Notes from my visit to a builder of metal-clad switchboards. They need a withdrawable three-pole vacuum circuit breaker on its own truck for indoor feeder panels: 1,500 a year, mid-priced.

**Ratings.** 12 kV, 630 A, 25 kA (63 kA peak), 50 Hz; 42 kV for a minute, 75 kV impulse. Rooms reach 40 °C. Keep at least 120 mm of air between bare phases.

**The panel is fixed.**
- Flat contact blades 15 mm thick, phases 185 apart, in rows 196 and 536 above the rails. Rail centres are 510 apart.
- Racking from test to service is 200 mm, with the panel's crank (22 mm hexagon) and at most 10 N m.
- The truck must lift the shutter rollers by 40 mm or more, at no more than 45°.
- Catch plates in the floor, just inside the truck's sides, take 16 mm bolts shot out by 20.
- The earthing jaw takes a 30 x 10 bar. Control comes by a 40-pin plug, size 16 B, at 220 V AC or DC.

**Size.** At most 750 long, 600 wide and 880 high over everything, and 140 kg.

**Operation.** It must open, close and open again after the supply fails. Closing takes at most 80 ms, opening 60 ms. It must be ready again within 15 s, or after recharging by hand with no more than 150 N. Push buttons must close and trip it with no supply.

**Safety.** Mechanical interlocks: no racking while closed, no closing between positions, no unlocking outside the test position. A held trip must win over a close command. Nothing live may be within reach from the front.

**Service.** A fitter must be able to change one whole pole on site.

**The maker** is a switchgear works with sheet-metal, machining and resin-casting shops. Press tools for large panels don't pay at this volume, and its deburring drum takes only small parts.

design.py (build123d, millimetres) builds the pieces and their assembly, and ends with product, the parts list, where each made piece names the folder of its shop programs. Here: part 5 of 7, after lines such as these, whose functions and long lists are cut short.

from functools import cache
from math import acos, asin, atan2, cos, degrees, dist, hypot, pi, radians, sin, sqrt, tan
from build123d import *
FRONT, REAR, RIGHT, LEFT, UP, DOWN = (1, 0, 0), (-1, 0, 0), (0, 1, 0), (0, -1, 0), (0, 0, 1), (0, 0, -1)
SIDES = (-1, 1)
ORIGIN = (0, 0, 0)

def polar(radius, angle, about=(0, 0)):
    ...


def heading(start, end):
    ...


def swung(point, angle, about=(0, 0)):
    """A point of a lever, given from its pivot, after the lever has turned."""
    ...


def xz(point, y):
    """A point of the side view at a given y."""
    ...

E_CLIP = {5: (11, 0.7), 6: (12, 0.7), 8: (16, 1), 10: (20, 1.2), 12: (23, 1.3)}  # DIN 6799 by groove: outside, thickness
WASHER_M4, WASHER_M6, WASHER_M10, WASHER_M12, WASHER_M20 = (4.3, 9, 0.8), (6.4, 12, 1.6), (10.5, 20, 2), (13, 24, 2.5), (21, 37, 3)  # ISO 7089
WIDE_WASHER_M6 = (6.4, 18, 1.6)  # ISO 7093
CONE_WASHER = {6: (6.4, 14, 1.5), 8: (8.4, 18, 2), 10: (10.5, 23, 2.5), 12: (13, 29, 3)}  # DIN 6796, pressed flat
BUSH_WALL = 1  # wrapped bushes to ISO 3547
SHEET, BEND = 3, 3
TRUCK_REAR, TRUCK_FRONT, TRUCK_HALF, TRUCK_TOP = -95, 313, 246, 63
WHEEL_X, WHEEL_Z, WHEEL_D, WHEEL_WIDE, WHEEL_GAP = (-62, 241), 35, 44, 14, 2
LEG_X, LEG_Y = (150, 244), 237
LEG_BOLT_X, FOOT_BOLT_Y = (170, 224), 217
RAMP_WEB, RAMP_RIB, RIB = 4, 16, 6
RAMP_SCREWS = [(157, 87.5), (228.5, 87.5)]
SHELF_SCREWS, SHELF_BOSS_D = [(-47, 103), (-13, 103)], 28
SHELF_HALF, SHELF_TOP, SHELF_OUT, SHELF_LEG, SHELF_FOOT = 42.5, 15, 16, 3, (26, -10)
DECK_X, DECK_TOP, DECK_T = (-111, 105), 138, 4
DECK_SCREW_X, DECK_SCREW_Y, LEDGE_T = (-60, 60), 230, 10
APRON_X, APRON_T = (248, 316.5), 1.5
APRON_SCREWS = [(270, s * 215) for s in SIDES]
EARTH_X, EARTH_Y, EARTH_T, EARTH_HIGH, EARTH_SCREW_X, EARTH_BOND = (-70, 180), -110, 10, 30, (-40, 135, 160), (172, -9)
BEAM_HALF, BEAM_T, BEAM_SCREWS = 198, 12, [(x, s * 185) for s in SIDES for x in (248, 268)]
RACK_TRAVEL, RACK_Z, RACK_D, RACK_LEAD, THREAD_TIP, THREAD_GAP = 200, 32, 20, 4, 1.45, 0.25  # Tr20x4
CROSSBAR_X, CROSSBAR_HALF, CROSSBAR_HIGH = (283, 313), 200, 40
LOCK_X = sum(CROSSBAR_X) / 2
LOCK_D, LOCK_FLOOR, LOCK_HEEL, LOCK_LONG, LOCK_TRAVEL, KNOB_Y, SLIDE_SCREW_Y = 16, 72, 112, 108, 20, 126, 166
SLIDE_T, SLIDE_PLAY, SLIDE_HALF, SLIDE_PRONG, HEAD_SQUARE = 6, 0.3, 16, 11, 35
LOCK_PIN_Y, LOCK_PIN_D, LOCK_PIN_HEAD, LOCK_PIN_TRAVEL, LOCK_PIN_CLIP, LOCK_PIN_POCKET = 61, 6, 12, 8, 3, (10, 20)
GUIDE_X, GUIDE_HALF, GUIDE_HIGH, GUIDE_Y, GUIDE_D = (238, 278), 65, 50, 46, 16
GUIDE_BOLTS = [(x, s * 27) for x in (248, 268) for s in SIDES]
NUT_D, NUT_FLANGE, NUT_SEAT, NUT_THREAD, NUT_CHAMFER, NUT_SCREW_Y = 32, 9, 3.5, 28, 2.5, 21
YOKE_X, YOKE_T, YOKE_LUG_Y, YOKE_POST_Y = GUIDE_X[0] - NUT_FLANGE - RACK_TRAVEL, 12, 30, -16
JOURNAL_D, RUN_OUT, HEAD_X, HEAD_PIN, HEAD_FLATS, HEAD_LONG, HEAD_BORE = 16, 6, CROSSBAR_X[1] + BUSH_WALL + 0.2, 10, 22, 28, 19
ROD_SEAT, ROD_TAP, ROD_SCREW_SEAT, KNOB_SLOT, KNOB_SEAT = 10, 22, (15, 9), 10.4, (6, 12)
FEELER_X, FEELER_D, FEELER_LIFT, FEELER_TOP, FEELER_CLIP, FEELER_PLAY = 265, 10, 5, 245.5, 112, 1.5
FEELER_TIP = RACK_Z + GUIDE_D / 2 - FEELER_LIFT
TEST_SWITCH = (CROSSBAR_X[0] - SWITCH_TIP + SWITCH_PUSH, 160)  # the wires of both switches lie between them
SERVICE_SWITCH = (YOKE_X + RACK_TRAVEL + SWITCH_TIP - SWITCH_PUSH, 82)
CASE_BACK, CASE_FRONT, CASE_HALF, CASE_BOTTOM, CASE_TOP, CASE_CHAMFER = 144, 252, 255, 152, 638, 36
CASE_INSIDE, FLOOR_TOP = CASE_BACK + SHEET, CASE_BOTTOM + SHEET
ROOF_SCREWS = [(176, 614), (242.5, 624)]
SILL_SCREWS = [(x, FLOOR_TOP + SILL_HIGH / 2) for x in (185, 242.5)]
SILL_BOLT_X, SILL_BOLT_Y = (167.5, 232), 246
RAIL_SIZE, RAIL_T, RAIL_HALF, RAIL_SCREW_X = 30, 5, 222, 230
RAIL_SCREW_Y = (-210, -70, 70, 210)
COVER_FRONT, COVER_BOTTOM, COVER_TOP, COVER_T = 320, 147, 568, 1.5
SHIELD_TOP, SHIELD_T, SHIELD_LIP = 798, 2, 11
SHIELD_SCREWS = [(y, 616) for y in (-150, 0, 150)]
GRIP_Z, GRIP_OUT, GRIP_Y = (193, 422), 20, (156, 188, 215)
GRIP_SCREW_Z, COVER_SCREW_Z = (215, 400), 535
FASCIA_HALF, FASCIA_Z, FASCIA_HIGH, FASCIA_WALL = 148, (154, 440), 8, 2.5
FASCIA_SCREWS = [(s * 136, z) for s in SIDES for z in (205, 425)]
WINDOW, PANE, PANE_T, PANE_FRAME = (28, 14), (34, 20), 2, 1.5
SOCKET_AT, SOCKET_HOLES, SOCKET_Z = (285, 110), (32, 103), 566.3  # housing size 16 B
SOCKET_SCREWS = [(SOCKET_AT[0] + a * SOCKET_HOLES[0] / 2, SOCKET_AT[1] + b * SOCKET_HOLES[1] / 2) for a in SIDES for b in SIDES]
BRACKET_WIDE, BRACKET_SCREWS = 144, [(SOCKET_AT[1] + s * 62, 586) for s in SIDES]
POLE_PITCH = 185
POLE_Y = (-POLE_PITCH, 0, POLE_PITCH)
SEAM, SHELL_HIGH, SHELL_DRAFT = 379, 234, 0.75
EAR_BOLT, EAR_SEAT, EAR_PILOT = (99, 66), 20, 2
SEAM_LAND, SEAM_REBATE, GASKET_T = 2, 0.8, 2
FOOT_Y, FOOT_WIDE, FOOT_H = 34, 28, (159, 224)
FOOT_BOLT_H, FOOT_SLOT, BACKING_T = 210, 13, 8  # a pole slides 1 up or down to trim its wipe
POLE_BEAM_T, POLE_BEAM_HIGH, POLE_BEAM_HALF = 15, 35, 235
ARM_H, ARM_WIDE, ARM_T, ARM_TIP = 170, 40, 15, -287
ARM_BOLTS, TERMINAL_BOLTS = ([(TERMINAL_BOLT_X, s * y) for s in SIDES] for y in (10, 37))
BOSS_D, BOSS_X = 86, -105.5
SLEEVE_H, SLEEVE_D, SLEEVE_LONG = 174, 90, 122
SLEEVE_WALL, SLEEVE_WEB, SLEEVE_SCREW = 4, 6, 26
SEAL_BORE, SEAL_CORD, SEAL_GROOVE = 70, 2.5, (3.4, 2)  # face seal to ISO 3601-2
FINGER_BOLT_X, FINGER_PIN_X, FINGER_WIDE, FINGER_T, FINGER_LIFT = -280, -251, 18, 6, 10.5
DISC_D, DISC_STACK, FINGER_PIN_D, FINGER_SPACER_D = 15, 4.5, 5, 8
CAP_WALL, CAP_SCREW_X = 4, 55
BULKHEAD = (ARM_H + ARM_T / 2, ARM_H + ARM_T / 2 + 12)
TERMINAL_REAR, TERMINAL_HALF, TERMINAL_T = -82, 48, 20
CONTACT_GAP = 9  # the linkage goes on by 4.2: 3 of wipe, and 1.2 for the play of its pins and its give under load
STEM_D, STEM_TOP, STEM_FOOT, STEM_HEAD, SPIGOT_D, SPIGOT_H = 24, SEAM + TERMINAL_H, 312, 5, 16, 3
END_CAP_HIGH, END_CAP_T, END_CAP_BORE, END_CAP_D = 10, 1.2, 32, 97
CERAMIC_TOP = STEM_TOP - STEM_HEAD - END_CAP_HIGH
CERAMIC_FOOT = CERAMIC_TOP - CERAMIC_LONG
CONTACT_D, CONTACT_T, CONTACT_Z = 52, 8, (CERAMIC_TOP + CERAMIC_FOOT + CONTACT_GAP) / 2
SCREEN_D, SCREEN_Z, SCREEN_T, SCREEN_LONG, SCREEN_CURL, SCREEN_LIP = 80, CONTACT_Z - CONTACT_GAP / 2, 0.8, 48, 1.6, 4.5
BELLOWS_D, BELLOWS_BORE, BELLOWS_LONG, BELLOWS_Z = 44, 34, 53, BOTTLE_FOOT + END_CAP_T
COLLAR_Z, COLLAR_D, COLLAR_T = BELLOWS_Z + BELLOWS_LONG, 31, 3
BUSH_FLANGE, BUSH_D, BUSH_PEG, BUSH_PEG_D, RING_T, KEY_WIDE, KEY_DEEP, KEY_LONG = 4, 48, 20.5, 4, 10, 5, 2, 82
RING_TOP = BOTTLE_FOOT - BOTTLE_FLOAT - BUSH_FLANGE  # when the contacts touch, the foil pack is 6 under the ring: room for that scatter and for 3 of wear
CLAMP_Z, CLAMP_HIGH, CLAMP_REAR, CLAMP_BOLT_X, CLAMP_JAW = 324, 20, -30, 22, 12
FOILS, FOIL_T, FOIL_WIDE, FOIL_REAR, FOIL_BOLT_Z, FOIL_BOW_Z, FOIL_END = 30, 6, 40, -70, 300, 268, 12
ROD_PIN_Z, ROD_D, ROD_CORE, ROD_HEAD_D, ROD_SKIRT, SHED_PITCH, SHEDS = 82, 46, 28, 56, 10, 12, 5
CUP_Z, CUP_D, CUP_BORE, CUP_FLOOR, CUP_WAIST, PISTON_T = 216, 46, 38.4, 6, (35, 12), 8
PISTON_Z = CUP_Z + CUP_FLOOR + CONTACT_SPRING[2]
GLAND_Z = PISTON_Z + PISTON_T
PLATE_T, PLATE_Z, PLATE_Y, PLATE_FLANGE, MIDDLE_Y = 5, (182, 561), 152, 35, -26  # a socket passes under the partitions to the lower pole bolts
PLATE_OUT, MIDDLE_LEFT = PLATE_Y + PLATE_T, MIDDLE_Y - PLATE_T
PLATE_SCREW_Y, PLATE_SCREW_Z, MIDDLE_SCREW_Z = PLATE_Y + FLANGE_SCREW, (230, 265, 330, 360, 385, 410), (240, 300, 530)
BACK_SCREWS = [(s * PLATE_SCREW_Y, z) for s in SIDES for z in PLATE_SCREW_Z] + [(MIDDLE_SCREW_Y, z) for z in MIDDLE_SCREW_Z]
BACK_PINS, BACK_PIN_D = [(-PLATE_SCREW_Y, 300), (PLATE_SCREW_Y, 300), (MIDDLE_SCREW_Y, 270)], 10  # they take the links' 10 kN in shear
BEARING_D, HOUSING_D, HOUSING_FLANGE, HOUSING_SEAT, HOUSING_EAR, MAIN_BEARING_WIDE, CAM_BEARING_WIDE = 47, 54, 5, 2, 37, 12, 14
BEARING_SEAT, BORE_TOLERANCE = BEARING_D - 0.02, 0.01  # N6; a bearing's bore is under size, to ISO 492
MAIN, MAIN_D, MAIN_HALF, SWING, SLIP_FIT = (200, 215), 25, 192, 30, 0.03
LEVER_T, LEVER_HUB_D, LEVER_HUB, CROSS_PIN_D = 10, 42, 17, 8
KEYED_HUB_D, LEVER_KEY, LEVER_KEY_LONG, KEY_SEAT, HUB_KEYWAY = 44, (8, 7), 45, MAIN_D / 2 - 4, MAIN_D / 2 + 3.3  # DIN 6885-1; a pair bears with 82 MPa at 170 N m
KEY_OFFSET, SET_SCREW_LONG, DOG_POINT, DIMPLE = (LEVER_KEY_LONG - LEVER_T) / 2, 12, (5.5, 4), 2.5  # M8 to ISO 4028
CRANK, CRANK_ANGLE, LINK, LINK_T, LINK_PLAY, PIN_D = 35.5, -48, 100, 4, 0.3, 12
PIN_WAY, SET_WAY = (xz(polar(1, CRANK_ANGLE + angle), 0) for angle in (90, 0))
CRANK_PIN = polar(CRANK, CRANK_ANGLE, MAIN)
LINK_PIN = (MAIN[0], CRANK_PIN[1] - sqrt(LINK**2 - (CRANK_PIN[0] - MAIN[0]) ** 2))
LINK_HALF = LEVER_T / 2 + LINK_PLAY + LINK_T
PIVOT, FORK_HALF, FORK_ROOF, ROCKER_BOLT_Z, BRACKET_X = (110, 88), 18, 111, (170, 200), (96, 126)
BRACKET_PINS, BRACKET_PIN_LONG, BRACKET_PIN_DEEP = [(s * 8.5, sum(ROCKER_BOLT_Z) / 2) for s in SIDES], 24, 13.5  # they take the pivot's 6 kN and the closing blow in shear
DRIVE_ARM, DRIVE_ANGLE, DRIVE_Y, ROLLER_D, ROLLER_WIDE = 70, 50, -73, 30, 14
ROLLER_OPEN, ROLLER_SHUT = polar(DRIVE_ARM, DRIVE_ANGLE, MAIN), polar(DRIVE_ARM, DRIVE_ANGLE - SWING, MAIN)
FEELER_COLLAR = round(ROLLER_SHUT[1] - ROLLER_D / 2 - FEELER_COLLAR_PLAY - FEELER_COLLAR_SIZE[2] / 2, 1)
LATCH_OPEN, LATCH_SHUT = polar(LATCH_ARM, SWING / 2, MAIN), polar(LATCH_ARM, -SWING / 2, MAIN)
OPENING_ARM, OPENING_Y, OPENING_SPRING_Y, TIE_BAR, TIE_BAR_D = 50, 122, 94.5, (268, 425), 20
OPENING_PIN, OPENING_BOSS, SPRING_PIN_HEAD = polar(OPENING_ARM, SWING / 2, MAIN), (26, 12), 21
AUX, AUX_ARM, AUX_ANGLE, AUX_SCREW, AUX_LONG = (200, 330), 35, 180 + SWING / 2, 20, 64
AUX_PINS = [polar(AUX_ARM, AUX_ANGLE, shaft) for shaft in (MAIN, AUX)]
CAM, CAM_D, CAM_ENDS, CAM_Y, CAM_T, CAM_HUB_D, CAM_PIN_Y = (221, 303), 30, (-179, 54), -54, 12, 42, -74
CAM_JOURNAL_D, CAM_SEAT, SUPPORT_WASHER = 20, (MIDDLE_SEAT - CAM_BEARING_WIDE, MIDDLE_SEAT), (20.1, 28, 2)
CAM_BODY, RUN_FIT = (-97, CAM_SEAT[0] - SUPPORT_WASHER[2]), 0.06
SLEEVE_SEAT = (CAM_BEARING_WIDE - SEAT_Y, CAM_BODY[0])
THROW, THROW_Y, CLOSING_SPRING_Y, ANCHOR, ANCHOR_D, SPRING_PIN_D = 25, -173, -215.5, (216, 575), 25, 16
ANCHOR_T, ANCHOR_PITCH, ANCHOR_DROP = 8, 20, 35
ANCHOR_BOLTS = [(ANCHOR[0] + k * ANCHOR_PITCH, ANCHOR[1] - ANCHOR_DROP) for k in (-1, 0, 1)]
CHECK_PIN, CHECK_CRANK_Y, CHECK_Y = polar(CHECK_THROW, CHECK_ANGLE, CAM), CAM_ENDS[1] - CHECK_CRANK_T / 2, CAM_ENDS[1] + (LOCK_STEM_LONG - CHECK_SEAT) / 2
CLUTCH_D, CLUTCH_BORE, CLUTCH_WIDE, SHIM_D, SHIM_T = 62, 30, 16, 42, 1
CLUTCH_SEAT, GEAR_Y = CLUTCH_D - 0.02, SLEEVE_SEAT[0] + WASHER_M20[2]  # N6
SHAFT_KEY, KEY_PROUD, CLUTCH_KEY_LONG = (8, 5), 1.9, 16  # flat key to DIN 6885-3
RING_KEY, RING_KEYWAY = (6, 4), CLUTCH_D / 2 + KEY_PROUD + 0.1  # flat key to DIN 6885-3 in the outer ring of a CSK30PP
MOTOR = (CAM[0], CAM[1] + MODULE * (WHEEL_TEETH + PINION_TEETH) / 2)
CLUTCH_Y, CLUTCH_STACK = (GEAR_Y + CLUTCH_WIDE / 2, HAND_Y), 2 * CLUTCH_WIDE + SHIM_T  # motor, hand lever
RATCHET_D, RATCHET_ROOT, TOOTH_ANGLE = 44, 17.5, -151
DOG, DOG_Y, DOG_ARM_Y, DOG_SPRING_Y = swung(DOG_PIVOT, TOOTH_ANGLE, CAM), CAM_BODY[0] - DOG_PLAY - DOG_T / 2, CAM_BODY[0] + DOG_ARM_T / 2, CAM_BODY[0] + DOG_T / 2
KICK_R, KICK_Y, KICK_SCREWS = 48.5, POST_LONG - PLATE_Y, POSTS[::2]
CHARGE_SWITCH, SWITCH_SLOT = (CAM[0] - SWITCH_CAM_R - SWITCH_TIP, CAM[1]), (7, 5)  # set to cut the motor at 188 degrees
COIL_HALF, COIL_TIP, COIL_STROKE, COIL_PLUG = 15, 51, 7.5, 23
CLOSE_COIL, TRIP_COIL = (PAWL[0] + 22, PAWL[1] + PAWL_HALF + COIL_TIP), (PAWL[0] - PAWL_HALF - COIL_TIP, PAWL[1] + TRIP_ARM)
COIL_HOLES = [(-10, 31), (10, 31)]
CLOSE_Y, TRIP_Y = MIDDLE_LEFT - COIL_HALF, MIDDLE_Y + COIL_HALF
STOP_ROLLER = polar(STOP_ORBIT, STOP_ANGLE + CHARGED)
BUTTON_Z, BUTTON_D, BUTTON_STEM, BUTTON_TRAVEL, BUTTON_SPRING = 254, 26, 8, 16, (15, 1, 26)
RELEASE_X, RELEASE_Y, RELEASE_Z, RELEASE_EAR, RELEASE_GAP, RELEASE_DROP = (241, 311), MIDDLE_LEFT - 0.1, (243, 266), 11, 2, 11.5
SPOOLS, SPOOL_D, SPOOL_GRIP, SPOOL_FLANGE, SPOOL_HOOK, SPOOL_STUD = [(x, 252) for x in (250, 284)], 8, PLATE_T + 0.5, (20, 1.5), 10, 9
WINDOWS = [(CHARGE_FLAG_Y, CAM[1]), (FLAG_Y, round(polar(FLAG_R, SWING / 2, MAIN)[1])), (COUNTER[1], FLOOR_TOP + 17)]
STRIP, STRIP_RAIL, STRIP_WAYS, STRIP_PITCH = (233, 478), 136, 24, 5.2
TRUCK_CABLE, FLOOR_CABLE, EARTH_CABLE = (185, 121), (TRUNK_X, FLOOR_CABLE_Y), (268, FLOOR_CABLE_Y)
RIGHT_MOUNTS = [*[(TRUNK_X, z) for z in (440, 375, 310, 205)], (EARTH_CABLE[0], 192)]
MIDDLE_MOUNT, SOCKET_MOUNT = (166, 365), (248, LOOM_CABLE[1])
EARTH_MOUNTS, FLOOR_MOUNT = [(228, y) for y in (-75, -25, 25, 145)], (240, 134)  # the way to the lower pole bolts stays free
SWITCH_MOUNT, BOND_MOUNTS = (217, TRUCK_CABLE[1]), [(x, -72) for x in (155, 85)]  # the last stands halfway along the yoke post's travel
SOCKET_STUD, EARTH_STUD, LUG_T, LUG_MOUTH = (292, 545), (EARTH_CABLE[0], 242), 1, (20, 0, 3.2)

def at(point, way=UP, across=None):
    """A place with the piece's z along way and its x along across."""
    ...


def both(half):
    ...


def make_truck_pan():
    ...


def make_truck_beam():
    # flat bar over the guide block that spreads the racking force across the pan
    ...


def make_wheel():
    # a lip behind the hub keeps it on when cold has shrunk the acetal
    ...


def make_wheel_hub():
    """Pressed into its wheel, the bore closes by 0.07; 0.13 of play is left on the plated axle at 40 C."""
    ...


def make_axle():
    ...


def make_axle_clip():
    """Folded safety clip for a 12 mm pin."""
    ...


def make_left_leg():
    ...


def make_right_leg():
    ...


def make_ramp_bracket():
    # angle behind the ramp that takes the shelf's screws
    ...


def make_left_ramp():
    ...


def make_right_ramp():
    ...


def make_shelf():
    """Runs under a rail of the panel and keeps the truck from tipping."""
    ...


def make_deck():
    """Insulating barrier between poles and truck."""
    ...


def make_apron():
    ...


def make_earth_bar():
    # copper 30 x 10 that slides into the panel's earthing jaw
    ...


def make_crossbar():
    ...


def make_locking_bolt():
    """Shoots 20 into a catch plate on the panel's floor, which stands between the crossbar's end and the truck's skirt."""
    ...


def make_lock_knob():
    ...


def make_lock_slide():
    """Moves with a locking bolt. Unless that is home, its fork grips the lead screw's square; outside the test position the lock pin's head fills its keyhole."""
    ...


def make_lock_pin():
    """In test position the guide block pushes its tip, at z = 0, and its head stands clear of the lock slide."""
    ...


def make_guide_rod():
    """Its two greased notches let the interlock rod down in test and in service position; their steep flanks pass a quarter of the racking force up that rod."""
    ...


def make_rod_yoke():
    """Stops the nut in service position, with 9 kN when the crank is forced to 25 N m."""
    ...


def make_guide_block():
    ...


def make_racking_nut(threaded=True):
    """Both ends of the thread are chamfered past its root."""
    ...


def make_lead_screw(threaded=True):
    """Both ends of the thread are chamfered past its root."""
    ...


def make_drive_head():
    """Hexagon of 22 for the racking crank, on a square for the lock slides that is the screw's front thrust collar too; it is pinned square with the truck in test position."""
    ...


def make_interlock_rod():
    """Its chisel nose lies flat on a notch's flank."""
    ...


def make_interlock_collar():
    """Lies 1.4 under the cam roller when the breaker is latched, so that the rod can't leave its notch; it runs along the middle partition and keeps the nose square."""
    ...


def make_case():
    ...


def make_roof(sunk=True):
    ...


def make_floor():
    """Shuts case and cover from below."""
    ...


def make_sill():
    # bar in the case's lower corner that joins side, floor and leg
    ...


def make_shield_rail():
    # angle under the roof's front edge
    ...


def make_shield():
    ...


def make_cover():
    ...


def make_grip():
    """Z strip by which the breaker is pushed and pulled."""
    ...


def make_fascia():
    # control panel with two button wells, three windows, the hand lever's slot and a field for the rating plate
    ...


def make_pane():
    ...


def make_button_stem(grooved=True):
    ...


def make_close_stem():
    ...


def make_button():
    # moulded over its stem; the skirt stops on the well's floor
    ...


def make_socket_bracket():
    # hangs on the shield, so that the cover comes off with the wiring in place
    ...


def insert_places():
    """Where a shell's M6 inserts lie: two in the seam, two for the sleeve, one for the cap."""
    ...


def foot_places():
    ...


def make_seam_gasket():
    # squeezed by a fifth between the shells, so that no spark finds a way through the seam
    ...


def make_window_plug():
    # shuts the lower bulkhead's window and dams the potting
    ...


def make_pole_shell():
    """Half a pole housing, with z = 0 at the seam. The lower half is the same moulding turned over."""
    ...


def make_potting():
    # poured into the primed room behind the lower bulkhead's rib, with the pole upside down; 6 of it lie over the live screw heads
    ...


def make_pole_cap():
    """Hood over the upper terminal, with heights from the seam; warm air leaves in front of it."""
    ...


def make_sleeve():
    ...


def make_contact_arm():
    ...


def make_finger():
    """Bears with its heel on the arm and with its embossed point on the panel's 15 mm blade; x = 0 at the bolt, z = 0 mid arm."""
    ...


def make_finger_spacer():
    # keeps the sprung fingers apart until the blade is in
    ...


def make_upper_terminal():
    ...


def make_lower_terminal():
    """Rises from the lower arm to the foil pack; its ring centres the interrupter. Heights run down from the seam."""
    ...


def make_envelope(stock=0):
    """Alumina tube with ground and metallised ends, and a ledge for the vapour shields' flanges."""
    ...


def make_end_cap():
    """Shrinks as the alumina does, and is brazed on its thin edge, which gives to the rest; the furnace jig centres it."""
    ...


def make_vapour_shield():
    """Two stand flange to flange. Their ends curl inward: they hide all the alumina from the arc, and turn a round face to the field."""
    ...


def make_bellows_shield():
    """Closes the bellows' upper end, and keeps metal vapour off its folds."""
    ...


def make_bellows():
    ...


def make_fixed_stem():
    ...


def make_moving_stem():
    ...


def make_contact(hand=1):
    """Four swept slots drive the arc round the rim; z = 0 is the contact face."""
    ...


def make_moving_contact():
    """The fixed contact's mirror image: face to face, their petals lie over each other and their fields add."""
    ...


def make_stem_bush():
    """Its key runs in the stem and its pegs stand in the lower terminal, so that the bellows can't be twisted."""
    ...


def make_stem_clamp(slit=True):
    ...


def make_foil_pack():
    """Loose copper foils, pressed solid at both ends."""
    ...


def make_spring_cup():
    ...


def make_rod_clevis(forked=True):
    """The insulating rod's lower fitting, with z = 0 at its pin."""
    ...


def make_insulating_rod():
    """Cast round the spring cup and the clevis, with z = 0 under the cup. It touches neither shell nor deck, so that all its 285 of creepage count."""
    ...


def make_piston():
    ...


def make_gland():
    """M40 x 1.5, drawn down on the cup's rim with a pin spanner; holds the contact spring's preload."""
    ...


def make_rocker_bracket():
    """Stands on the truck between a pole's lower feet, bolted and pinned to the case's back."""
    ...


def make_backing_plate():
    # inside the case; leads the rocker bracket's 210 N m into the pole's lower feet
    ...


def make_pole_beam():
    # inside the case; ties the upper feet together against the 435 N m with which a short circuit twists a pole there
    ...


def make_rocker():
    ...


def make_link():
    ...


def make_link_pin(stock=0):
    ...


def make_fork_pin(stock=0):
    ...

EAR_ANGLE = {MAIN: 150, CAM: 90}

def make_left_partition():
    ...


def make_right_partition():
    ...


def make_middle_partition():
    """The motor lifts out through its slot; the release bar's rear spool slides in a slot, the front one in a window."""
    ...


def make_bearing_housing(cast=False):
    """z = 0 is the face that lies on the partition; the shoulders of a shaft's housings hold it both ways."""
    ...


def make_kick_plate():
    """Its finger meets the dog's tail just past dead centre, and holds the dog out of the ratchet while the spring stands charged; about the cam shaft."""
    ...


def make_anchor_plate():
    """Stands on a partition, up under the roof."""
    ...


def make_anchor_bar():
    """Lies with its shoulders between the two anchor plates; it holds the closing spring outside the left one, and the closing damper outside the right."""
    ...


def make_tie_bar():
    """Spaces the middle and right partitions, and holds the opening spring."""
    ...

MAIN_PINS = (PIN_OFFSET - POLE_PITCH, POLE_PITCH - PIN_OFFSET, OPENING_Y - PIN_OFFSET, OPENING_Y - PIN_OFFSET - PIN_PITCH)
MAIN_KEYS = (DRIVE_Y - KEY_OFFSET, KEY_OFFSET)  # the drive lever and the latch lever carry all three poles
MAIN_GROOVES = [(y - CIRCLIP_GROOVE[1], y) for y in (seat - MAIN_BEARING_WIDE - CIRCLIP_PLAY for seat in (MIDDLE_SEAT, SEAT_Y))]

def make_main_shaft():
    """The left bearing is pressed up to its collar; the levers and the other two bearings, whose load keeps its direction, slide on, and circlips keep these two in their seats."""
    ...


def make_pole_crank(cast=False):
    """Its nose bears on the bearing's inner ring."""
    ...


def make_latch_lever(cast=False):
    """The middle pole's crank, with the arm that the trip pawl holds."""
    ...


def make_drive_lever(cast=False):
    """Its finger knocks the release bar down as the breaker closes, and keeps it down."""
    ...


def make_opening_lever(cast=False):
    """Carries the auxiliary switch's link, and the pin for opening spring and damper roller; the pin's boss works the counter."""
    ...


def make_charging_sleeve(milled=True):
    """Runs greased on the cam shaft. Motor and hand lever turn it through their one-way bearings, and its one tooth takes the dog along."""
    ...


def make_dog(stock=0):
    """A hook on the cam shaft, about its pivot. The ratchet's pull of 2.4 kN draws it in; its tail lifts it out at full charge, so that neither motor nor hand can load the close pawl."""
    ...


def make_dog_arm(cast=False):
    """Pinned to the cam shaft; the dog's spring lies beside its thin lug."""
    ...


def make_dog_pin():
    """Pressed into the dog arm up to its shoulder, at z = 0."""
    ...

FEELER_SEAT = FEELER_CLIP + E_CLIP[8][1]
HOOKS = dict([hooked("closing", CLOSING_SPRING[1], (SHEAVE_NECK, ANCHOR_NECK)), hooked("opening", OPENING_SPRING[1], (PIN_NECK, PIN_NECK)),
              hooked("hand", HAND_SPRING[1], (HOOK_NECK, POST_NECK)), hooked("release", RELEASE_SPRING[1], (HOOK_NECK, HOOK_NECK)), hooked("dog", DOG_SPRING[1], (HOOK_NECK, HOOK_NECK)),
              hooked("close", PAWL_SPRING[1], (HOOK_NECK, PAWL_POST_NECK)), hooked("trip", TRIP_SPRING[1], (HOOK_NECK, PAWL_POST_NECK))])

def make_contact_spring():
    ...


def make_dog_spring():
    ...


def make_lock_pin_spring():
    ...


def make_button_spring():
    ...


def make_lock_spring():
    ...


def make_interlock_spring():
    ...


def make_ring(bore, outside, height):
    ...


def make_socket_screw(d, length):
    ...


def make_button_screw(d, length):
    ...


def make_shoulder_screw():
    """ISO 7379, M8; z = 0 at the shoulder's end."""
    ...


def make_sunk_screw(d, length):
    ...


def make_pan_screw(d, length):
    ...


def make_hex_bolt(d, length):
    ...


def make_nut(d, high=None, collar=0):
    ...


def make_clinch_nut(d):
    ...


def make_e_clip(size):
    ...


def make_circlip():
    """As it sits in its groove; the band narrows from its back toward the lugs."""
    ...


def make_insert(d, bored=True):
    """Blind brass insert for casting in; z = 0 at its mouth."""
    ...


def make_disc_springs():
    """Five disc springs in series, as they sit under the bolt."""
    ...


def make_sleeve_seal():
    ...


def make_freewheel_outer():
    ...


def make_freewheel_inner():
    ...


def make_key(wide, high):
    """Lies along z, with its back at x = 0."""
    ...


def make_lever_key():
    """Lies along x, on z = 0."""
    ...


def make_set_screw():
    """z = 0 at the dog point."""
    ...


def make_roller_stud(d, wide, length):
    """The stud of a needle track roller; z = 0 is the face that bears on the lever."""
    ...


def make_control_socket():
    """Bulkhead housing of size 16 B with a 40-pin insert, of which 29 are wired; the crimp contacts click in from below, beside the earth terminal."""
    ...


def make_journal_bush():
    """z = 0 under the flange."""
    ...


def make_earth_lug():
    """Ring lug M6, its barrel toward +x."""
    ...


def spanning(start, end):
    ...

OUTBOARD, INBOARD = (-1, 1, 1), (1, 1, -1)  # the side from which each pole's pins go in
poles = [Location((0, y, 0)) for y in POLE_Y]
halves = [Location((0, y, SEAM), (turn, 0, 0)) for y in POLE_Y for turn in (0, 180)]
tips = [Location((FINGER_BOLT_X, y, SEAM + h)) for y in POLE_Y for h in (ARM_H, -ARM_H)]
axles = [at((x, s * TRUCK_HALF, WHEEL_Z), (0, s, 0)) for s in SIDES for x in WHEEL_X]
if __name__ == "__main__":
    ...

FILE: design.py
    shelf_x, shelf_z, rib_y = (SHELF_SCREWS[0][0] + SHELF_SCREWS[1][0]) / 2, SHELF_SCREWS[0][1], LEG_Y + RAMP_WEB + RAMP_RIB
    feet = [(x, s * FOOT_BOLT_Y) for s in SIDES for x in (*LEG_BOLT_X, *(x for x, _ in SHELF_SCREWS))]
    sill_seats = [at((x, y, CASE_BOTTOM - SHEET), DOWN) for y in both(SILL_BOLT_Y) for x in SILL_BOLT_X]
    lower_feet, upper_feet = ([at((CASE_INSIDE + x, y + v, SEAM + h), FRONT) for y in POLE_Y for v in both(FOOT_Y)] for x, h in zip((BACKING_T, POLE_BEAM_T), both(FOOT_BOLT_H)))
    terminal_seats = [half * Location((*point, h)) for half in halves for points, h in zip((ARM_BOLTS, TERMINAL_BOLTS), BULKHEAD) for point in points]
    seam_seats = [half * at((x, EAR_BOLT[1], EAR_SEAT)) for half in halves for x in both(EAR_BOLT[0])]
    cap_seats = [pole * at((CAP_SCREW_X, 0, SEAM + BULKHEAD[1] + SLEEVE_WEB)) for pole in poles]
    sleeve_seats = [half * at((BOSS_X - SLEEVE_WEB, 0, SLEEVE_H + h), REAR) for half in halves for h in both(SLEEVE_SCREW)]
    foil_seats = [pole * seat for pole in poles for seat in (at((CLAMP_REAR - FOIL_T, 0, CLAMP_Z), REAR), at((FOIL_REAR + FOIL_T, 0, FOIL_BOLT_Z), FRONT))]
    fork_pins = [at(xz(point, y + s * FORK_HALF), (0, -s, 0)) for point, sides in ((PIVOT, OUTBOARD), ((0, ROD_PIN_Z), INBOARD)) for y, s in zip(POLE_Y, sides)]
    link_pins = [at(xz(point, y + s * LINK_HALF), (0, -s, 0), REAR) for point in (LINK_PIN, CRANK_PIN) for y, s in zip(POLE_Y, OUTBOARD)]
    switch_pins = [at(xz(point, OPENING_Y + LEVER_T / 2), LEFT) for point in AUX_PINS]
    housings = [at(xz(shaft, y), way, xz(polar(1, EAR_ANGLE[shaft] - 90), 0))
                for shaft, y, way in ((MAIN, -PLATE_OUT, RIGHT), (MAIN, MIDDLE_Y, LEFT), (MAIN, PLATE_OUT, LEFT), (CAM, MIDDLE_Y, LEFT), (CAM, -PLATE_OUT, RIGHT))]
    tooth, yoke = xz(polar(1, TOOTH_ANGLE), 0), at(xz(OPENING_PIN, OPENING_Y + LEVER_T / 2), RIGHT, REAR)
    check_eyes = xz(ANCHOR, CHECK_Y), xz(CHECK_PIN, CHECK_Y)
    lock_pins = [at((GUIDE_X[1], y, RACK_Z), FRONT, DOWN) for y in both(LOCK_PIN_Y)]
    spools = [at(xz(point, RELEASE_Y), RIGHT) for point in SPOOLS]
    seats = [housing * Location((0, 0, -HOUSING_SEAT)) for housing in housings]
    clutches = [at(xz(CAM, y), RIGHT, tooth) for y in CLUTCH_Y]
    switches = [at((*TEST_SWITCH, TRUCK_TOP - SHEET), DOWN), at((*SERVICE_SWITCH, TRUCK_TOP - SHEET), DOWN, REAR), at(xz(CHARGE_SWITCH, MIDDLE_Y), RIGHT)]
    keyed_rings = [at(xz(CAM, y), RIGHT, keyway) for y, keyway in zip(CLUTCH_Y, (REAR, UP))]
    coils = [at(xz(CLOSE_COIL, CLOSE_Y), UP, REAR), at(xz(TRIP_COIL, TRIP_Y), REAR, UP)]
    coil_feet = [coil * at(xz(hole, -COIL_HALF), RIGHT) for coil in coils for hole in COIL_HOLES]
    anchor_seats = [at(xz(point, y), way) for y, way in ((-PLATE_OUT, LEFT), (MIDDLE_Y, RIGHT)) for point in ANCHOR_BOLTS]
    deck_seats = [at((x, y, DECK_TOP)) for x in DECK_SCREW_X for y in both(DECK_SCREW_Y)]
    buttons = [at((COVER_FRONT, y, BUTTON_Z), FRONT, UP) for y in (CLOSE_Y, TRIP_Y)]
    stop_roller, trip_roller = at(xz(swung(STOP_ROLLER, 0, CAM), CAM_Y), RIGHT), at(xz(LATCH_OPEN, -LEVER_T / 2), LEFT)
    cam_roller, race = at(xz(ROLLER_OPEN, DRIVE_Y + LEVER_T / 2), RIGHT), Location((0, 0, 0.6))
    lugs = [at((EARTH_SCREW_X[2], EARTH_Y, TRUCK_TOP)), at(xz(EARTH_STUD, PLATE_OUT), RIGHT, DOWN),
            at((EARTH_BOND[0], EARTH_Y + EARTH_T / 2, TRUCK_TOP - SHEET + EARTH_BOND[1]), RIGHT, FRONT), at((YOKE_X - YOKE_T, YOKE_LUG_Y, RACK_Z), REAR, LEFT),
            at(xz(SOCKET_STUD, PLATE_OUT), RIGHT, REAR)]
    lug_washers, lug_screws = ([lug * Pos(0, 0, z) for lug in lugs] for z in (LUG_T, LUG_T + CONE_WASHER[6][2]))
    mounts = [*[at(xz(point, PLATE_OUT), RIGHT, DOWN) for point in RIGHT_MOUNTS], at(xz(MIDDLE_MOUNT, MIDDLE_Y), RIGHT, DOWN)]
    truck_mounts = [*[at((*point, TRUCK_TOP), UP, RIGHT) for point in EARTH_MOUNTS], *[at((*point, TRUCK_TOP - SHEET), DOWN, FRONT) for point in (SWITCH_MOUNT, *BOND_MOUNTS)],
                    at((*FLOOR_MOUNT, CASE_BOTTOM), DOWN, (*polar(1, heading(FLOOR_CABLE, TRUCK_CABLE)), 0))]
    stand_off = at(xz(SOCKET_MOUNT, PLATE_Y), LEFT, REAR)
    socket, strip, auxiliary, gearmotor = Location((*SOCKET_AT, SOCKET_Z)), at(xz(STRIP, PLATE_Y), LEFT), at(xz(AUX, PLATE_OUT), RIGHT), at(xz(MOTOR, -PLATE_Y))
    finger_back, turned_over = FINGER_LIFT + FINGER_T, Location(ORIGIN, xz(polar(1, CRANK_ANGLE), 0), 180)

    def each(piece, places):
        return [place * piece for place in places]

    def on_poles(piece, *places):
        return [pole * place * piece for pole in poles for place in places]

    def lifted(places, height):
        return [place * Location((0, 0, height)) for place in places]

    def cross_pins(d, length, way, points):
        with BuildPart() as pin:
            Cylinder(d / 2, length, align=(Align.CENTER, Align.CENTER, Align.MIN))
            chamfer(pin.edges().filter_by(GeomType.CIRCLE), d / 10)
        return each(pin.part, lifted([at(point, way) for point in points], -length / 2))

    assembly = Compound(children=[
        Location() * make_truck_pan(),  # Truck pan-1
        Location((0, 0, TRUCK_TOP)) * make_truck_beam(),  # Truck beam-1
        *each(make_button_screw(8, 16), [at((*point, TRUCK_TOP - SHEET), DOWN) for point in BEAM_SCREWS]),  # Beam screw
        *each(make_axle(), axles),  # Axle
        *each(make_nut(10), [axle * at((0, 0, -SHEET), DOWN) for axle in axles]),  # Axle nut
        *each(make_wheel(), lifted(axles, WHEEL_GAP)),  # Wheel
        *each(make_wheel_hub(), lifted(axles, WHEEL_GAP)),  # Wheel hub
        *each(make_axle_clip(), lifted(axles, WHEEL_GAP + WHEEL_WIDE + 0.2)),  # Axle clip
        Location((0, -LEG_Y, 0)) * make_left_leg(),  # Left leg-1
        Location((0, LEG_Y, 0)) * make_right_leg(),  # Right leg-1

        *each(make_ramp_bracket(), [at((shelf_x, s * LEG_Y, TRUCK_TOP), UP, (-s, 0, 0)) for s in SIDES]),  # Ramp bracket
        *each(make_clinch_nut(6), [at(xz(point, s * (LEG_Y - SHEET)), (0, -s, 0)) for points in (RAMP_SCREWS, SHELF_SCREWS) for s in SIDES for point in points]),  # Ramp nut
        *each(make_button_screw(8, 16), [at((*foot, TRUCK_TOP + SHEET)) for foot in feet]),  # Leg screw
        *each(make_nut(8), [at((*foot, TRUCK_TOP - SHEET), DOWN) for foot in feet]),  # Leg nut
        Location((0, -LEG_Y, 0)) * make_left_ramp(),  # Left ramp-1
        Location((0, LEG_Y, 0)) * make_right_ramp(),  # Right ramp-1
        *each(make_ring(*WASHER_M6), [at(xz(point, s * (LEG_Y + RAMP_WEB)), (0, s, 0)) for s in SIDES for point in RAMP_SCREWS]),  # Ramp washer
        *each(make_socket_screw(6, 16), [at(xz(point, s * (LEG_Y + RAMP_WEB + WASHER_M6[2])), (0, s, 0)) for s in SIDES for point in RAMP_SCREWS]),  # Ramp screw
        *each(make_shelf(), [at((shelf_x, s * rib_y, shelf_z), UP, (-s, 0, 0)) for s in SIDES]),  # Shelf
        *each(make_button_screw(6, 30), [at(xz(point, s * (rib_y + SHELF_LEG)), (0, s, 0)) for s in SIDES for point in SHELF_SCREWS]),  # Shelf screw
        Location((0, 0, DECK_TOP - DECK_T)) * make_deck(),  # Deck-1
        *each(make_pan_screw(4, 20), deck_seats),  # Deck screw
        *each(make_nut(4), [seat * at((0, 0, -DECK_T - LEDGE_T), DOWN) for seat in deck_seats]),  # Deck nut
        Location() * make_apron(),  # Apron-1
        *each(make_clinch_nut(6), [at((*point, TRUCK_TOP + APRON_T)) for point in APRON_SCREWS]),  # Apron nut
        *each(make_button_screw(6, 10), [at((*point, TRUCK_TOP - SHEET), DOWN) for point in APRON_SCREWS]),  # Apron screw
        Location((0, EARTH_Y, TRUCK_TOP - SHEET)) * make_earth_bar(),  # Earth bar-1
        *each(make_earth_lug(), lugs),  # Earth lug
        *each(make_socket_screw(6, 16), [*[at((x, EARTH_Y, TRUCK_TOP)) for x in EARTH_SCREW_X[:2]], lug_screws[0]]),  # Earth screw
        *each(make_ring(*CONE_WASHER[6]), lug_washers),  # Lug washer
        *each(make_socket_screw(6, 10), lug_screws[1:]),  # Lug screw

        Location((LOCK_X, 0, RACK_Z)) * make_crossbar(),  # Crossbar-1
        *each(make_locking_bolt(), [at((LOCK_X, s * LOCK_HEEL, RACK_Z), (0, s, 0)) for s in SIDES]),  # Locking bolt
        *each(make_lock_spring(), [at((LOCK_X, s * LOCK_FLOOR, RACK_Z), (0, s, 0)) for s in SIDES]),  # Lock spring
        *each(make_lock_knob(), [at((LOCK_X + KNOB_SEAT[0], y, RACK_Z), FRONT) for y in both(KNOB_Y)]),  # Lock knob
        *each(make_lock_slide(), [at((CROSSBAR_X[1] + SLIDE_PLAY, 0, RACK_Z), FRONT, (0, s, 0)) for s in SIDES]),  # Lock slide
        *each(make_shoulder_screw(), [at((LOCK_X + KNOB_SEAT[0], y, RACK_Z), FRONT) for y in both(SLIDE_SCREW_Y)]),  # Slide screw
        *each(make_lock_pin(), lock_pins),  # Lock pin
        *each(make_e_clip(5), lifted(lock_pins, LOCK_PIN_CLIP)),  # Lock pin clip
        *each(make_lock_pin_spring(), lifted(lock_pins, LOCK_PIN_CLIP + E_CLIP[5][1])),  # Lock pin spring
        *each(make_guide_rod(), [at((YOKE_X, y, RACK_Z), FRONT) for y in both(GUIDE_Y)]),  # Guide rod
        at((YOKE_X - YOKE_T, 0, RACK_Z), FRONT) * make_rod_yoke(),  # Rod yoke-1
        *each(make_socket_screw(8, 25), [at((x, y, RACK_Z), way) for x, way in ((CROSSBAR_X[1] - ROD_SCREW_SEAT[1], FRONT), (YOKE_X - YOKE_T, REAR)) for y in both(GUIDE_Y)]),  # Guide rod screw
        Location() * make_guide_block(),  # Guide block-1
        *each(make_socket_screw(8, 25), [at((*point, TRUCK_TOP + BEAM_T)) for point in GUIDE_BOLTS]),  # Guide block screw
        at((GUIDE_X[0], 0, RACK_Z), FRONT) * make_racking_nut(),  # Racking nut-1
        *each(make_socket_screw(5, 12), [at((GUIDE_X[0] - NUT_SEAT, y, RACK_Z), REAR) for y in both(NUT_SCREW_Y)]),  # Racking nut screw
        at((GUIDE_X[1], 0, RACK_Z), FRONT) * make_lead_screw(),  # Lead screw-1
        *each(make_journal_bush(), [at((x, 0, RACK_Z), way) for x, way in zip(CROSSBAR_X, (REAR, FRONT))]),  # Journal bush
        at((HEAD_X, 0, RACK_Z), FRONT) * make_drive_head(),  # Drive head-1
        *cross_pins(5, 22, UP, [(HEAD_X + HEAD_PIN, 0, RACK_Z)]),  # Drive head pin
        Location((FEELER_X, -GUIDE_Y, FEELER_TIP)) * make_interlock_rod(),  # Interlock rod-1
        Location((FEELER_X, -GUIDE_Y, FEELER_COLLAR)) * make_interlock_collar(),  # Interlock collar-1
        *cross_pins(4, 26, FRONT, [(FEELER_X, -GUIDE_Y, FEELER_COLLAR)]),  # Collar pin
        Location((FEELER_X, -GUIDE_Y, FEELER_SEAT)) * make_interlock_spring(),  # Interlock spring-1
        at((FEELER_X, -GUIDE_Y, FEELER_CLIP), UP, REAR) * make_e_clip(8),  # Interlock clip-1

        Location() * make_case(),  # Case-1
        Location() * make_roof(),  # Roof-1
        Location((0, 0, CASE_BOTTOM)) * make_floor(),  # Floor-1
        *each(make_sill(), [at((0, s * (CASE_HALF - SHEET), SILL_SCREWS[0][1]), (0, 0, -s)) for s in SIDES]),  # Sill
        *each(make_ring(*WASHER_M6), sill_seats),  # Sill washer
        *each(make_socket_screw(6, 20), lifted(sill_seats, WASHER_M6[2])),  # Sill screw
        *each(make_button_screw(8, 16), [at(xz(point, s * CASE_HALF), (0, s, 0)) for points in (SILL_SCREWS, ROOF_SCREWS) for s in SIDES for point in points]),  # Case screw
        *each(make_nut(8), [at(xz(point, s * (CASE_HALF - 2 * SHEET)), (0, -s, 0)) for s in SIDES for point in ROOF_SCREWS]),  # Roof nut
        Location((CASE_FRONT, 0, CASE_TOP - SHEET)) * make_shield_rail(),  # Shield rail-1
        *each(make_sunk_screw(4, 8), [at((RAIL_SCREW_X, y, CASE_TOP)) for y in RAIL_SCREW_Y]),  # Roof screw
        Location() * make_shield(),  # Shield-1
        *each(make_button_screw(6, 8), [at((CASE_FRONT + SHIELD_T, *point), FRONT) for point in SHIELD_SCREWS + BRACKET_SCREWS]),  # Shield screw
        Location() * make_socket_bracket(),  # Socket bracket-1
        *each(make_clinch_nut(6), [at((CASE_FRONT - SHIELD_T, *point), REAR) for point in BRACKET_SCREWS]),  # Socket bracket nut
        socket * make_control_socket(),  # Control socket-1
        *each(make_clinch_nut(4), [at((*point, SOCKET_Z - SHIELD_T), DOWN) for point in SOCKET_SCREWS]),  # Socket nut
        *each(make_socket_screw(4, 8), [at((*point, SOCKET_Z + 4)) for point in SOCKET_SCREWS]),  # Socket screw
        Location() * make_cover(),  # Cover-1
        *each(make_grip(), [at((COVER_FRONT, 0, sum(GRIP_Z) / 2), (0, 0, s)) for s in SIDES]),  # Grip
        *each(make_button_screw(6, 10), [at((COVER_FRONT + SHEET * (z in GRIP_SCREW_Z), y, z), FRONT) for z in (*GRIP_SCREW_Z, COVER_SCREW_Z) for y in both(PLATE_SCREW_Y)]),  # Cover screw
        at((COVER_FRONT, 0, 0), FRONT) * make_fascia(),  # Fascia-1
        *each(make_pane(), [at((COVER_FRONT + FASCIA_HIGH - FASCIA_WALL - PANE_T, *point), FRONT) for point in WINDOWS]),  # Pane
        *each(make_clinch_nut(4), [at((COVER_FRONT - COVER_T, *point), REAR) for point in FASCIA_SCREWS]),  # Fascia nut
        *each(make_button_screw(4, 12), [at((COVER_FRONT + FASCIA_HIGH, *point), FRONT) for point in FASCIA_SCREWS]),  # Fascia screw
        *each(make_button(), buttons),  # Button
        buttons[0] * make_close_stem(),  # Close stem-1
        buttons[1] * make_button_stem(),  # Button stem-1
        *each(make_button_spring(), lifted(buttons, FASCIA_WALL)),  # Button spring
        *each(make_e_clip(6), lifted(buttons, -E_CLIP[6][1])),  # Button clip

        *each(make_pole_shell(), halves),  # Pole shell
        *each(make_insert(6), [half * place for half in halves for place in insert_places()]),  # Insert M6
        *each(make_insert(10), [half * place for half in halves for place in foot_places()]),  # Insert M10
        *on_poles(make_seam_gasket(), at((0, 0, SEAM - GASKET_T / 2))),  # Seam gasket
        *each(make_ring(*WASHER_M6), seam_seats),  # Seam washer
        *each(make_socket_screw(6, 30), lifted(seam_seats, WASHER_M6[2])),  # Seam screw
        *each(make_ring(*CONE_WASHER[10]), lower_feet + upper_feet),  # Pole washer
        *each(make_hex_bolt(10, 40), lifted(upper_feet, CONE_WASHER[10][2])),  # Pole bolt
        *each(make_hex_bolt(10, 35), lifted(lower_feet, CONE_WASHER[10][2])),  # Lower pole bolt
        *on_poles(make_pole_cap(), at((0, 0, SEAM))),  # Pole cap
        *each(make_ring(*WIDE_WASHER_M6), cap_seats),  # Cap washer
        *each(make_socket_screw(6, 16), lifted(cap_seats, WIDE_WASHER_M6[2])),  # Cap screw
        *each(make_sleeve(), [half * at((BOSS_X, 0, SLEEVE_H), REAR) for half in halves]),  # Sleeve
        *each(make_sleeve_seal(), [half * at((BOSS_X - SEAL_GROOVE[1] / 2, 0, SLEEVE_H), REAR) for half in halves]),  # Sleeve seal
        *each(make_ring(*WIDE_WASHER_M6), sleeve_seats),  # Sleeve washer
        *each(make_socket_screw(6, 16), lifted(sleeve_seats, WIDE_WASHER_M6[2])),  # Sleeve screw
        *each(make_contact_arm(), lifted(halves, ARM_H)),  # Contact arm
        *each(make_finger(), [tip * at(ORIGIN, way) for tip in tips for way in (UP, DOWN)]),  # Finger
        *each(make_finger_spacer(), lifted(tips, -FINGER_LIFT)),  # Finger spacer
        *cross_pins(FINGER_PIN_D, 32, UP, [(FINGER_PIN_X, tip.position.Y, tip.position.Z) for tip in tips]),  # Finger pin
        *each(make_disc_springs(), [tip * at((0, 0, s * finger_back), (0, 0, s)) for tip in tips for s in (1, -1)]),  # Disc springs
        *each(make_hex_bolt(5, 50), lifted(tips, finger_back + DISC_STACK)),  # Finger bolt
        *each(make_nut(5, collar=1.5), [tip * at((0, 0, -finger_back - DISC_STACK), DOWN) for tip in tips]),  # Finger nut
        *each(make_upper_terminal(), halves[::2]),  # Upper terminal
        *each(make_lower_terminal(), halves[1::2]),  # Lower terminal
        *each(make_ring(*CONE_WASHER[8]), terminal_seats),  # Terminal washer
        *each(make_socket_screw(8, 35), lifted(terminal_seats, CONE_WASHER[8][2])),  # Terminal screw
        *each(make_window_plug(), halves[1::2]),  # Window plug
        *each(make_potting(), halves[1::2]),  # Potting
        *on_poles(make_ring(*CONE_WASHER[12]), at((0, 0, STEM_TOP + TERMINAL_T))),  # Stem washer
        *on_poles(make_socket_screw(12, 45), at((0, 0, STEM_TOP + TERMINAL_T + CONE_WASHER[12][2]))),  # Stem screw
        *on_poles(make_envelope(), at((0, 0, CERAMIC_FOOT))),  # Envelope
        *on_poles(make_end_cap(), at((0, 0, CERAMIC_TOP)), at((0, 0, CERAMIC_FOOT), DOWN)),  # End cap
        *on_poles(make_ring(3, 9, 2), at((26, 0, CERAMIC_TOP + END_CAP_HIGH - END_CAP_T), DOWN)),  # Getter
        *on_poles(make_vapour_shield(), at((0, 0, SCREEN_Z)), at((0, 0, SCREEN_Z), DOWN)),  # Vapour shield
        *on_poles(make_fixed_stem(), at((0, 0, CONTACT_Z + CONTACT_T))),  # Fixed stem
        *on_poles(make_contact(), at((0, 0, CONTACT_Z))),  # Contact
        *on_poles(make_moving_contact(), at((0, 0, CONTACT_Z - CONTACT_GAP), DOWN)),  # Moving contact
        *on_poles(make_moving_stem(), at((0, 0, STEM_FOOT))),  # Moving stem
        *on_poles(make_bellows(), at((0, 0, BELLOWS_Z))),  # Bellows
        *on_poles(make_bellows_shield(), at((0, 0, COLLAR_Z))),  # Bellows shield
        *on_poles(make_stem_bush(), at((0, 0, RING_TOP + BUSH_FLANGE))),  # Stem bush
        *on_poles(make_stem_clamp(), at((0, 0, CLAMP_Z))),  # Stem clamp
        *on_poles(make_socket_screw(8, 25), at((CLAMP_BOLT_X, -CLAMP_JAW, CLAMP_Z), LEFT)),  # Clamp screw
        *on_poles(make_foil_pack(), Location()),  # Foil pack
        *each(make_ring(*CONE_WASHER[10]), foil_seats),  # Foil washer
        *each(make_hex_bolt(10, 20), lifted(foil_seats, CONE_WASHER[10][2])),  # Foil bolt
        *on_poles(make_nut(12, 6), at((0, 0, STEM_FOOT), DOWN)),  # Stem nut
        *on_poles(make_piston(), at((0, 0, PISTON_Z))),  # Piston
        *on_poles(make_gland(), at((0, 0, GLAND_Z))),  # Gland
        *on_poles(make_contact_spring(), at((0, 0, CUP_Z + CUP_FLOOR))),  # Contact spring
        *on_poles(make_spring_cup(), at((0, 0, CUP_Z))),  # Spring cup
        *on_poles(make_insulating_rod(), at((0, 0, CUP_Z))),  # Insulating rod
        *on_poles(make_rod_clevis(), at((0, 0, ROD_PIN_Z))),  # Rod clevis

        *on_poles(make_rocker_bracket(), Location()),  # Rocker bracket
        *on_poles(make_backing_plate(), at((CASE_INSIDE, 0, 0), FRONT)),  # Backing plate
        at((CASE_INSIDE, 0, SEAM + FOOT_BOLT_H), FRONT) * make_pole_beam(),  # Pole beam-1
        *on_poles(make_socket_screw(8, 25), *[at((CASE_INSIDE + BACKING_T, 0, z), FRONT) for z in ROCKER_BOLT_Z]),  # Rocker bracket screw
        *on_poles(make_ring(BACK_PIN_D - 4, BACK_PIN_D, BRACKET_PIN_LONG), *[at((CASE_INSIDE + BACKING_T, *point), REAR) for point in BRACKET_PINS]),  # Rocker bracket pin
        *on_poles(make_rocker(), at(xz(PIVOT, 0))),  # Rocker
        *on_poles(make_ring(PIN_D, PIN_D + 2 * BUSH_WALL + 0.02, LEVER_T), *[at(xz(point, -LEVER_T / 2), RIGHT) for point in (PIVOT, LINK_PIN, CRANK_PIN)]),  # Pin bush
        *on_poles(make_link(), *[at(xz(LINK_PIN, s * LINK_HALF), (0, -s, 0), xz(polar(1, heading(LINK_PIN, CRANK_PIN)), 0)) for s in SIDES]),  # Link
        *each(make_fork_pin(), fork_pins),  # Fork pin
        *each(make_e_clip(10), lifted(fork_pins, 2 * FORK_HALF + 0.1)),  # Fork clip
        *each(make_link_pin(), link_pins),  # Link pin
        *each(make_e_clip(10), lifted(link_pins, 2 * LINK_HALF + 0.1)),  # Link clip

        Location() * make_left_partition(),  # Left partition-1
        Location() * make_middle_partition(),  # Middle partition-1
        Location() * make_right_partition(),  # Right partition-1
        *each(make_button_screw(6, 8), [at((CASE_BACK, *point), REAR) for point in BACK_SCREWS]),  # Partition screw
        *each(make_ring(BACK_PIN_D - 4, BACK_PIN_D, 10), [at((CASE_BACK, *point), FRONT) for point in BACK_PINS]),  # Partition pin
        *each(make_bearing_housing(), housings),  # Bearing housing
        *each(make_button_screw(6, 10), [housing * at((0, v, -HOUSING_FLANGE), DOWN) for housing in housings for v in both(HOUSING_EAR)]),  # Housing screw
        *each(make_ring(32.2, BEARING_D, MAIN_BEARING_WIDE), seats[:3]),  # Main bearing outer
        *each(make_ring(MAIN_D - BORE_TOLERANCE, 32, MAIN_BEARING_WIDE), seats[:3]),  # Main bearing inner
        *each(make_ring(28.8, BEARING_D, CAM_BEARING_WIDE), seats[3:]),  # Cam bearing outer
        *each(make_ring(CAM_JOURNAL_D - BORE_TOLERANCE, 28.6, CAM_BEARING_WIDE), seats[3:]),  # Cam bearing inner
        *each(make_freewheel_outer(), keyed_rings),  # Freewheel outer
        *each(make_key(*RING_KEY), [ring * Location((CLUTCH_D / 2 + KEY_PROUD, 0, 0)) for ring in keyed_rings]),  # Ring key
        *each(make_freewheel_inner(), clutches),  # Freewheel inner
        *each(make_key(*SHAFT_KEY), [clutch * Location((CLUTCH_BORE / 2 + KEY_PROUD, 0, 0)) for clutch in clutches]),  # Shaft key
        at(xz(CAM, GEAR_Y + CLUTCH_WIDE), RIGHT) * make_ring(CLUTCH_BORE + 0.1, SHIM_D, SHIM_T),  # Shim-1
        at(xz(CAM, CAM_BODY[1]), RIGHT) * make_ring(*SUPPORT_WASHER),  # Support washer-1
        at(xz(CAM, SLEEVE_SEAT[0]), RIGHT) * make_ring(*WASHER_M20),  # Thrust washer-1

        at(xz(CAM, GEAR_Y), RIGHT, tooth) * make_charging_sleeve(),  # Charging sleeve-1
        at(xz(CAM, DOG_ARM_Y)) * make_dog_arm(),  # Dog arm-1
        *cross_pins(6, 40, FRONT, [xz(CAM, DOG_ARM_Y)]),  # Dog arm pin
        Location(xz(DOG, DOG_Y), (0, -TOOTH_ANGLE, 0)) * make_dog(),  # Dog-1
        at(xz(DOG, CAM_BODY[0]), LEFT) * make_dog_pin(),  # Dog pin-1
        spanning(*HOOKS["dog"]) * make_dog_spring(),  # Dog spring-1
        at(xz(CAM, KICK_Y)) * make_kick_plate(),  # Kick plate-1
        *each(make_button_screw(5, 12), [at(xz(point, KICK_Y + PLATE_T), RIGHT) for point in KICK_SCREWS]),  # Kick plate screw
        at(xz(ANCHOR, MIDDLE_Y), LEFT) * make_anchor_bar(),  # Anchor bar-1
        *each(make_anchor_plate(), [at(xz(ANCHOR, y)) for y in (-PLATE_OUT, MIDDLE_Y + ANCHOR_T)]),  # Anchor plate
        *each(make_socket_screw(8, 25), lifted(anchor_seats, ANCHOR_T)),  # Anchor screw
        *each(make_nut(8), [seat * at((0, 0, -PLATE_T), DOWN) for seat in anchor_seats]),  # Anchor nut
        at(xz(TIE_BAR, MIDDLE_Y), RIGHT) * make_tie_bar(),  # Tie bar-1
        *each(make_socket_screw(8, 20), [at(xz(TIE_BAR, MIDDLE_LEFT), LEFT), at(xz(TIE_BAR, PLATE_OUT), RIGHT)]),  # Bar screw
        at(xz(MAIN, 0), RIGHT, PIN_WAY) * make_main_shaft(),  # Main shaft-1
        *each(make_circlip(), [at(xz(MAIN, y), RIGHT) for y, _ in MAIN_GROOVES]),  # Bearing circlip
        *each(make_pole_crank(), [at(xz(MAIN, -POLE_PITCH)), at(xz(MAIN, POLE_PITCH)) * turned_over]),  # Pole crank
        at(xz(MAIN, DRIVE_Y)) * make_drive_lever(),  # Drive lever-1
        at(xz(MAIN, 0)) * make_latch_lever(),  # Latch lever-1
        at(xz(MAIN, OPENING_Y)) * make_opening_lever(),  # Opening lever-1
        *cross_pins(CROSS_PIN_D, 40, PIN_WAY, [xz(MAIN, y) for y in MAIN_PINS]),  # Lever pin
        *each(make_lever_key(), lifted([at(xz(MAIN, y), tuple(s * v for v in PIN_WAY)) for y in MAIN_KEYS for s in SIDES], KEY_SEAT)),  # Lever key
        *each(make_set_screw(), lifted([at(xz(MAIN, y), SET_WAY) for y in MAIN_KEYS], MAIN_D / 2 - DIMPLE)),  # Lever set screw
        cam_roller * make_roller_stud(12, ROLLER_WIDE, 25),  # Cam roller stud-1
        cam_roller * race * make_ring(19.3, ROLLER_D, ROLLER_WIDE),  # Cam roller-1
        cam_roller * at((0, 0, -LEVER_T), DOWN) * make_ring(*WASHER_M12),  # Cam roller washer-1
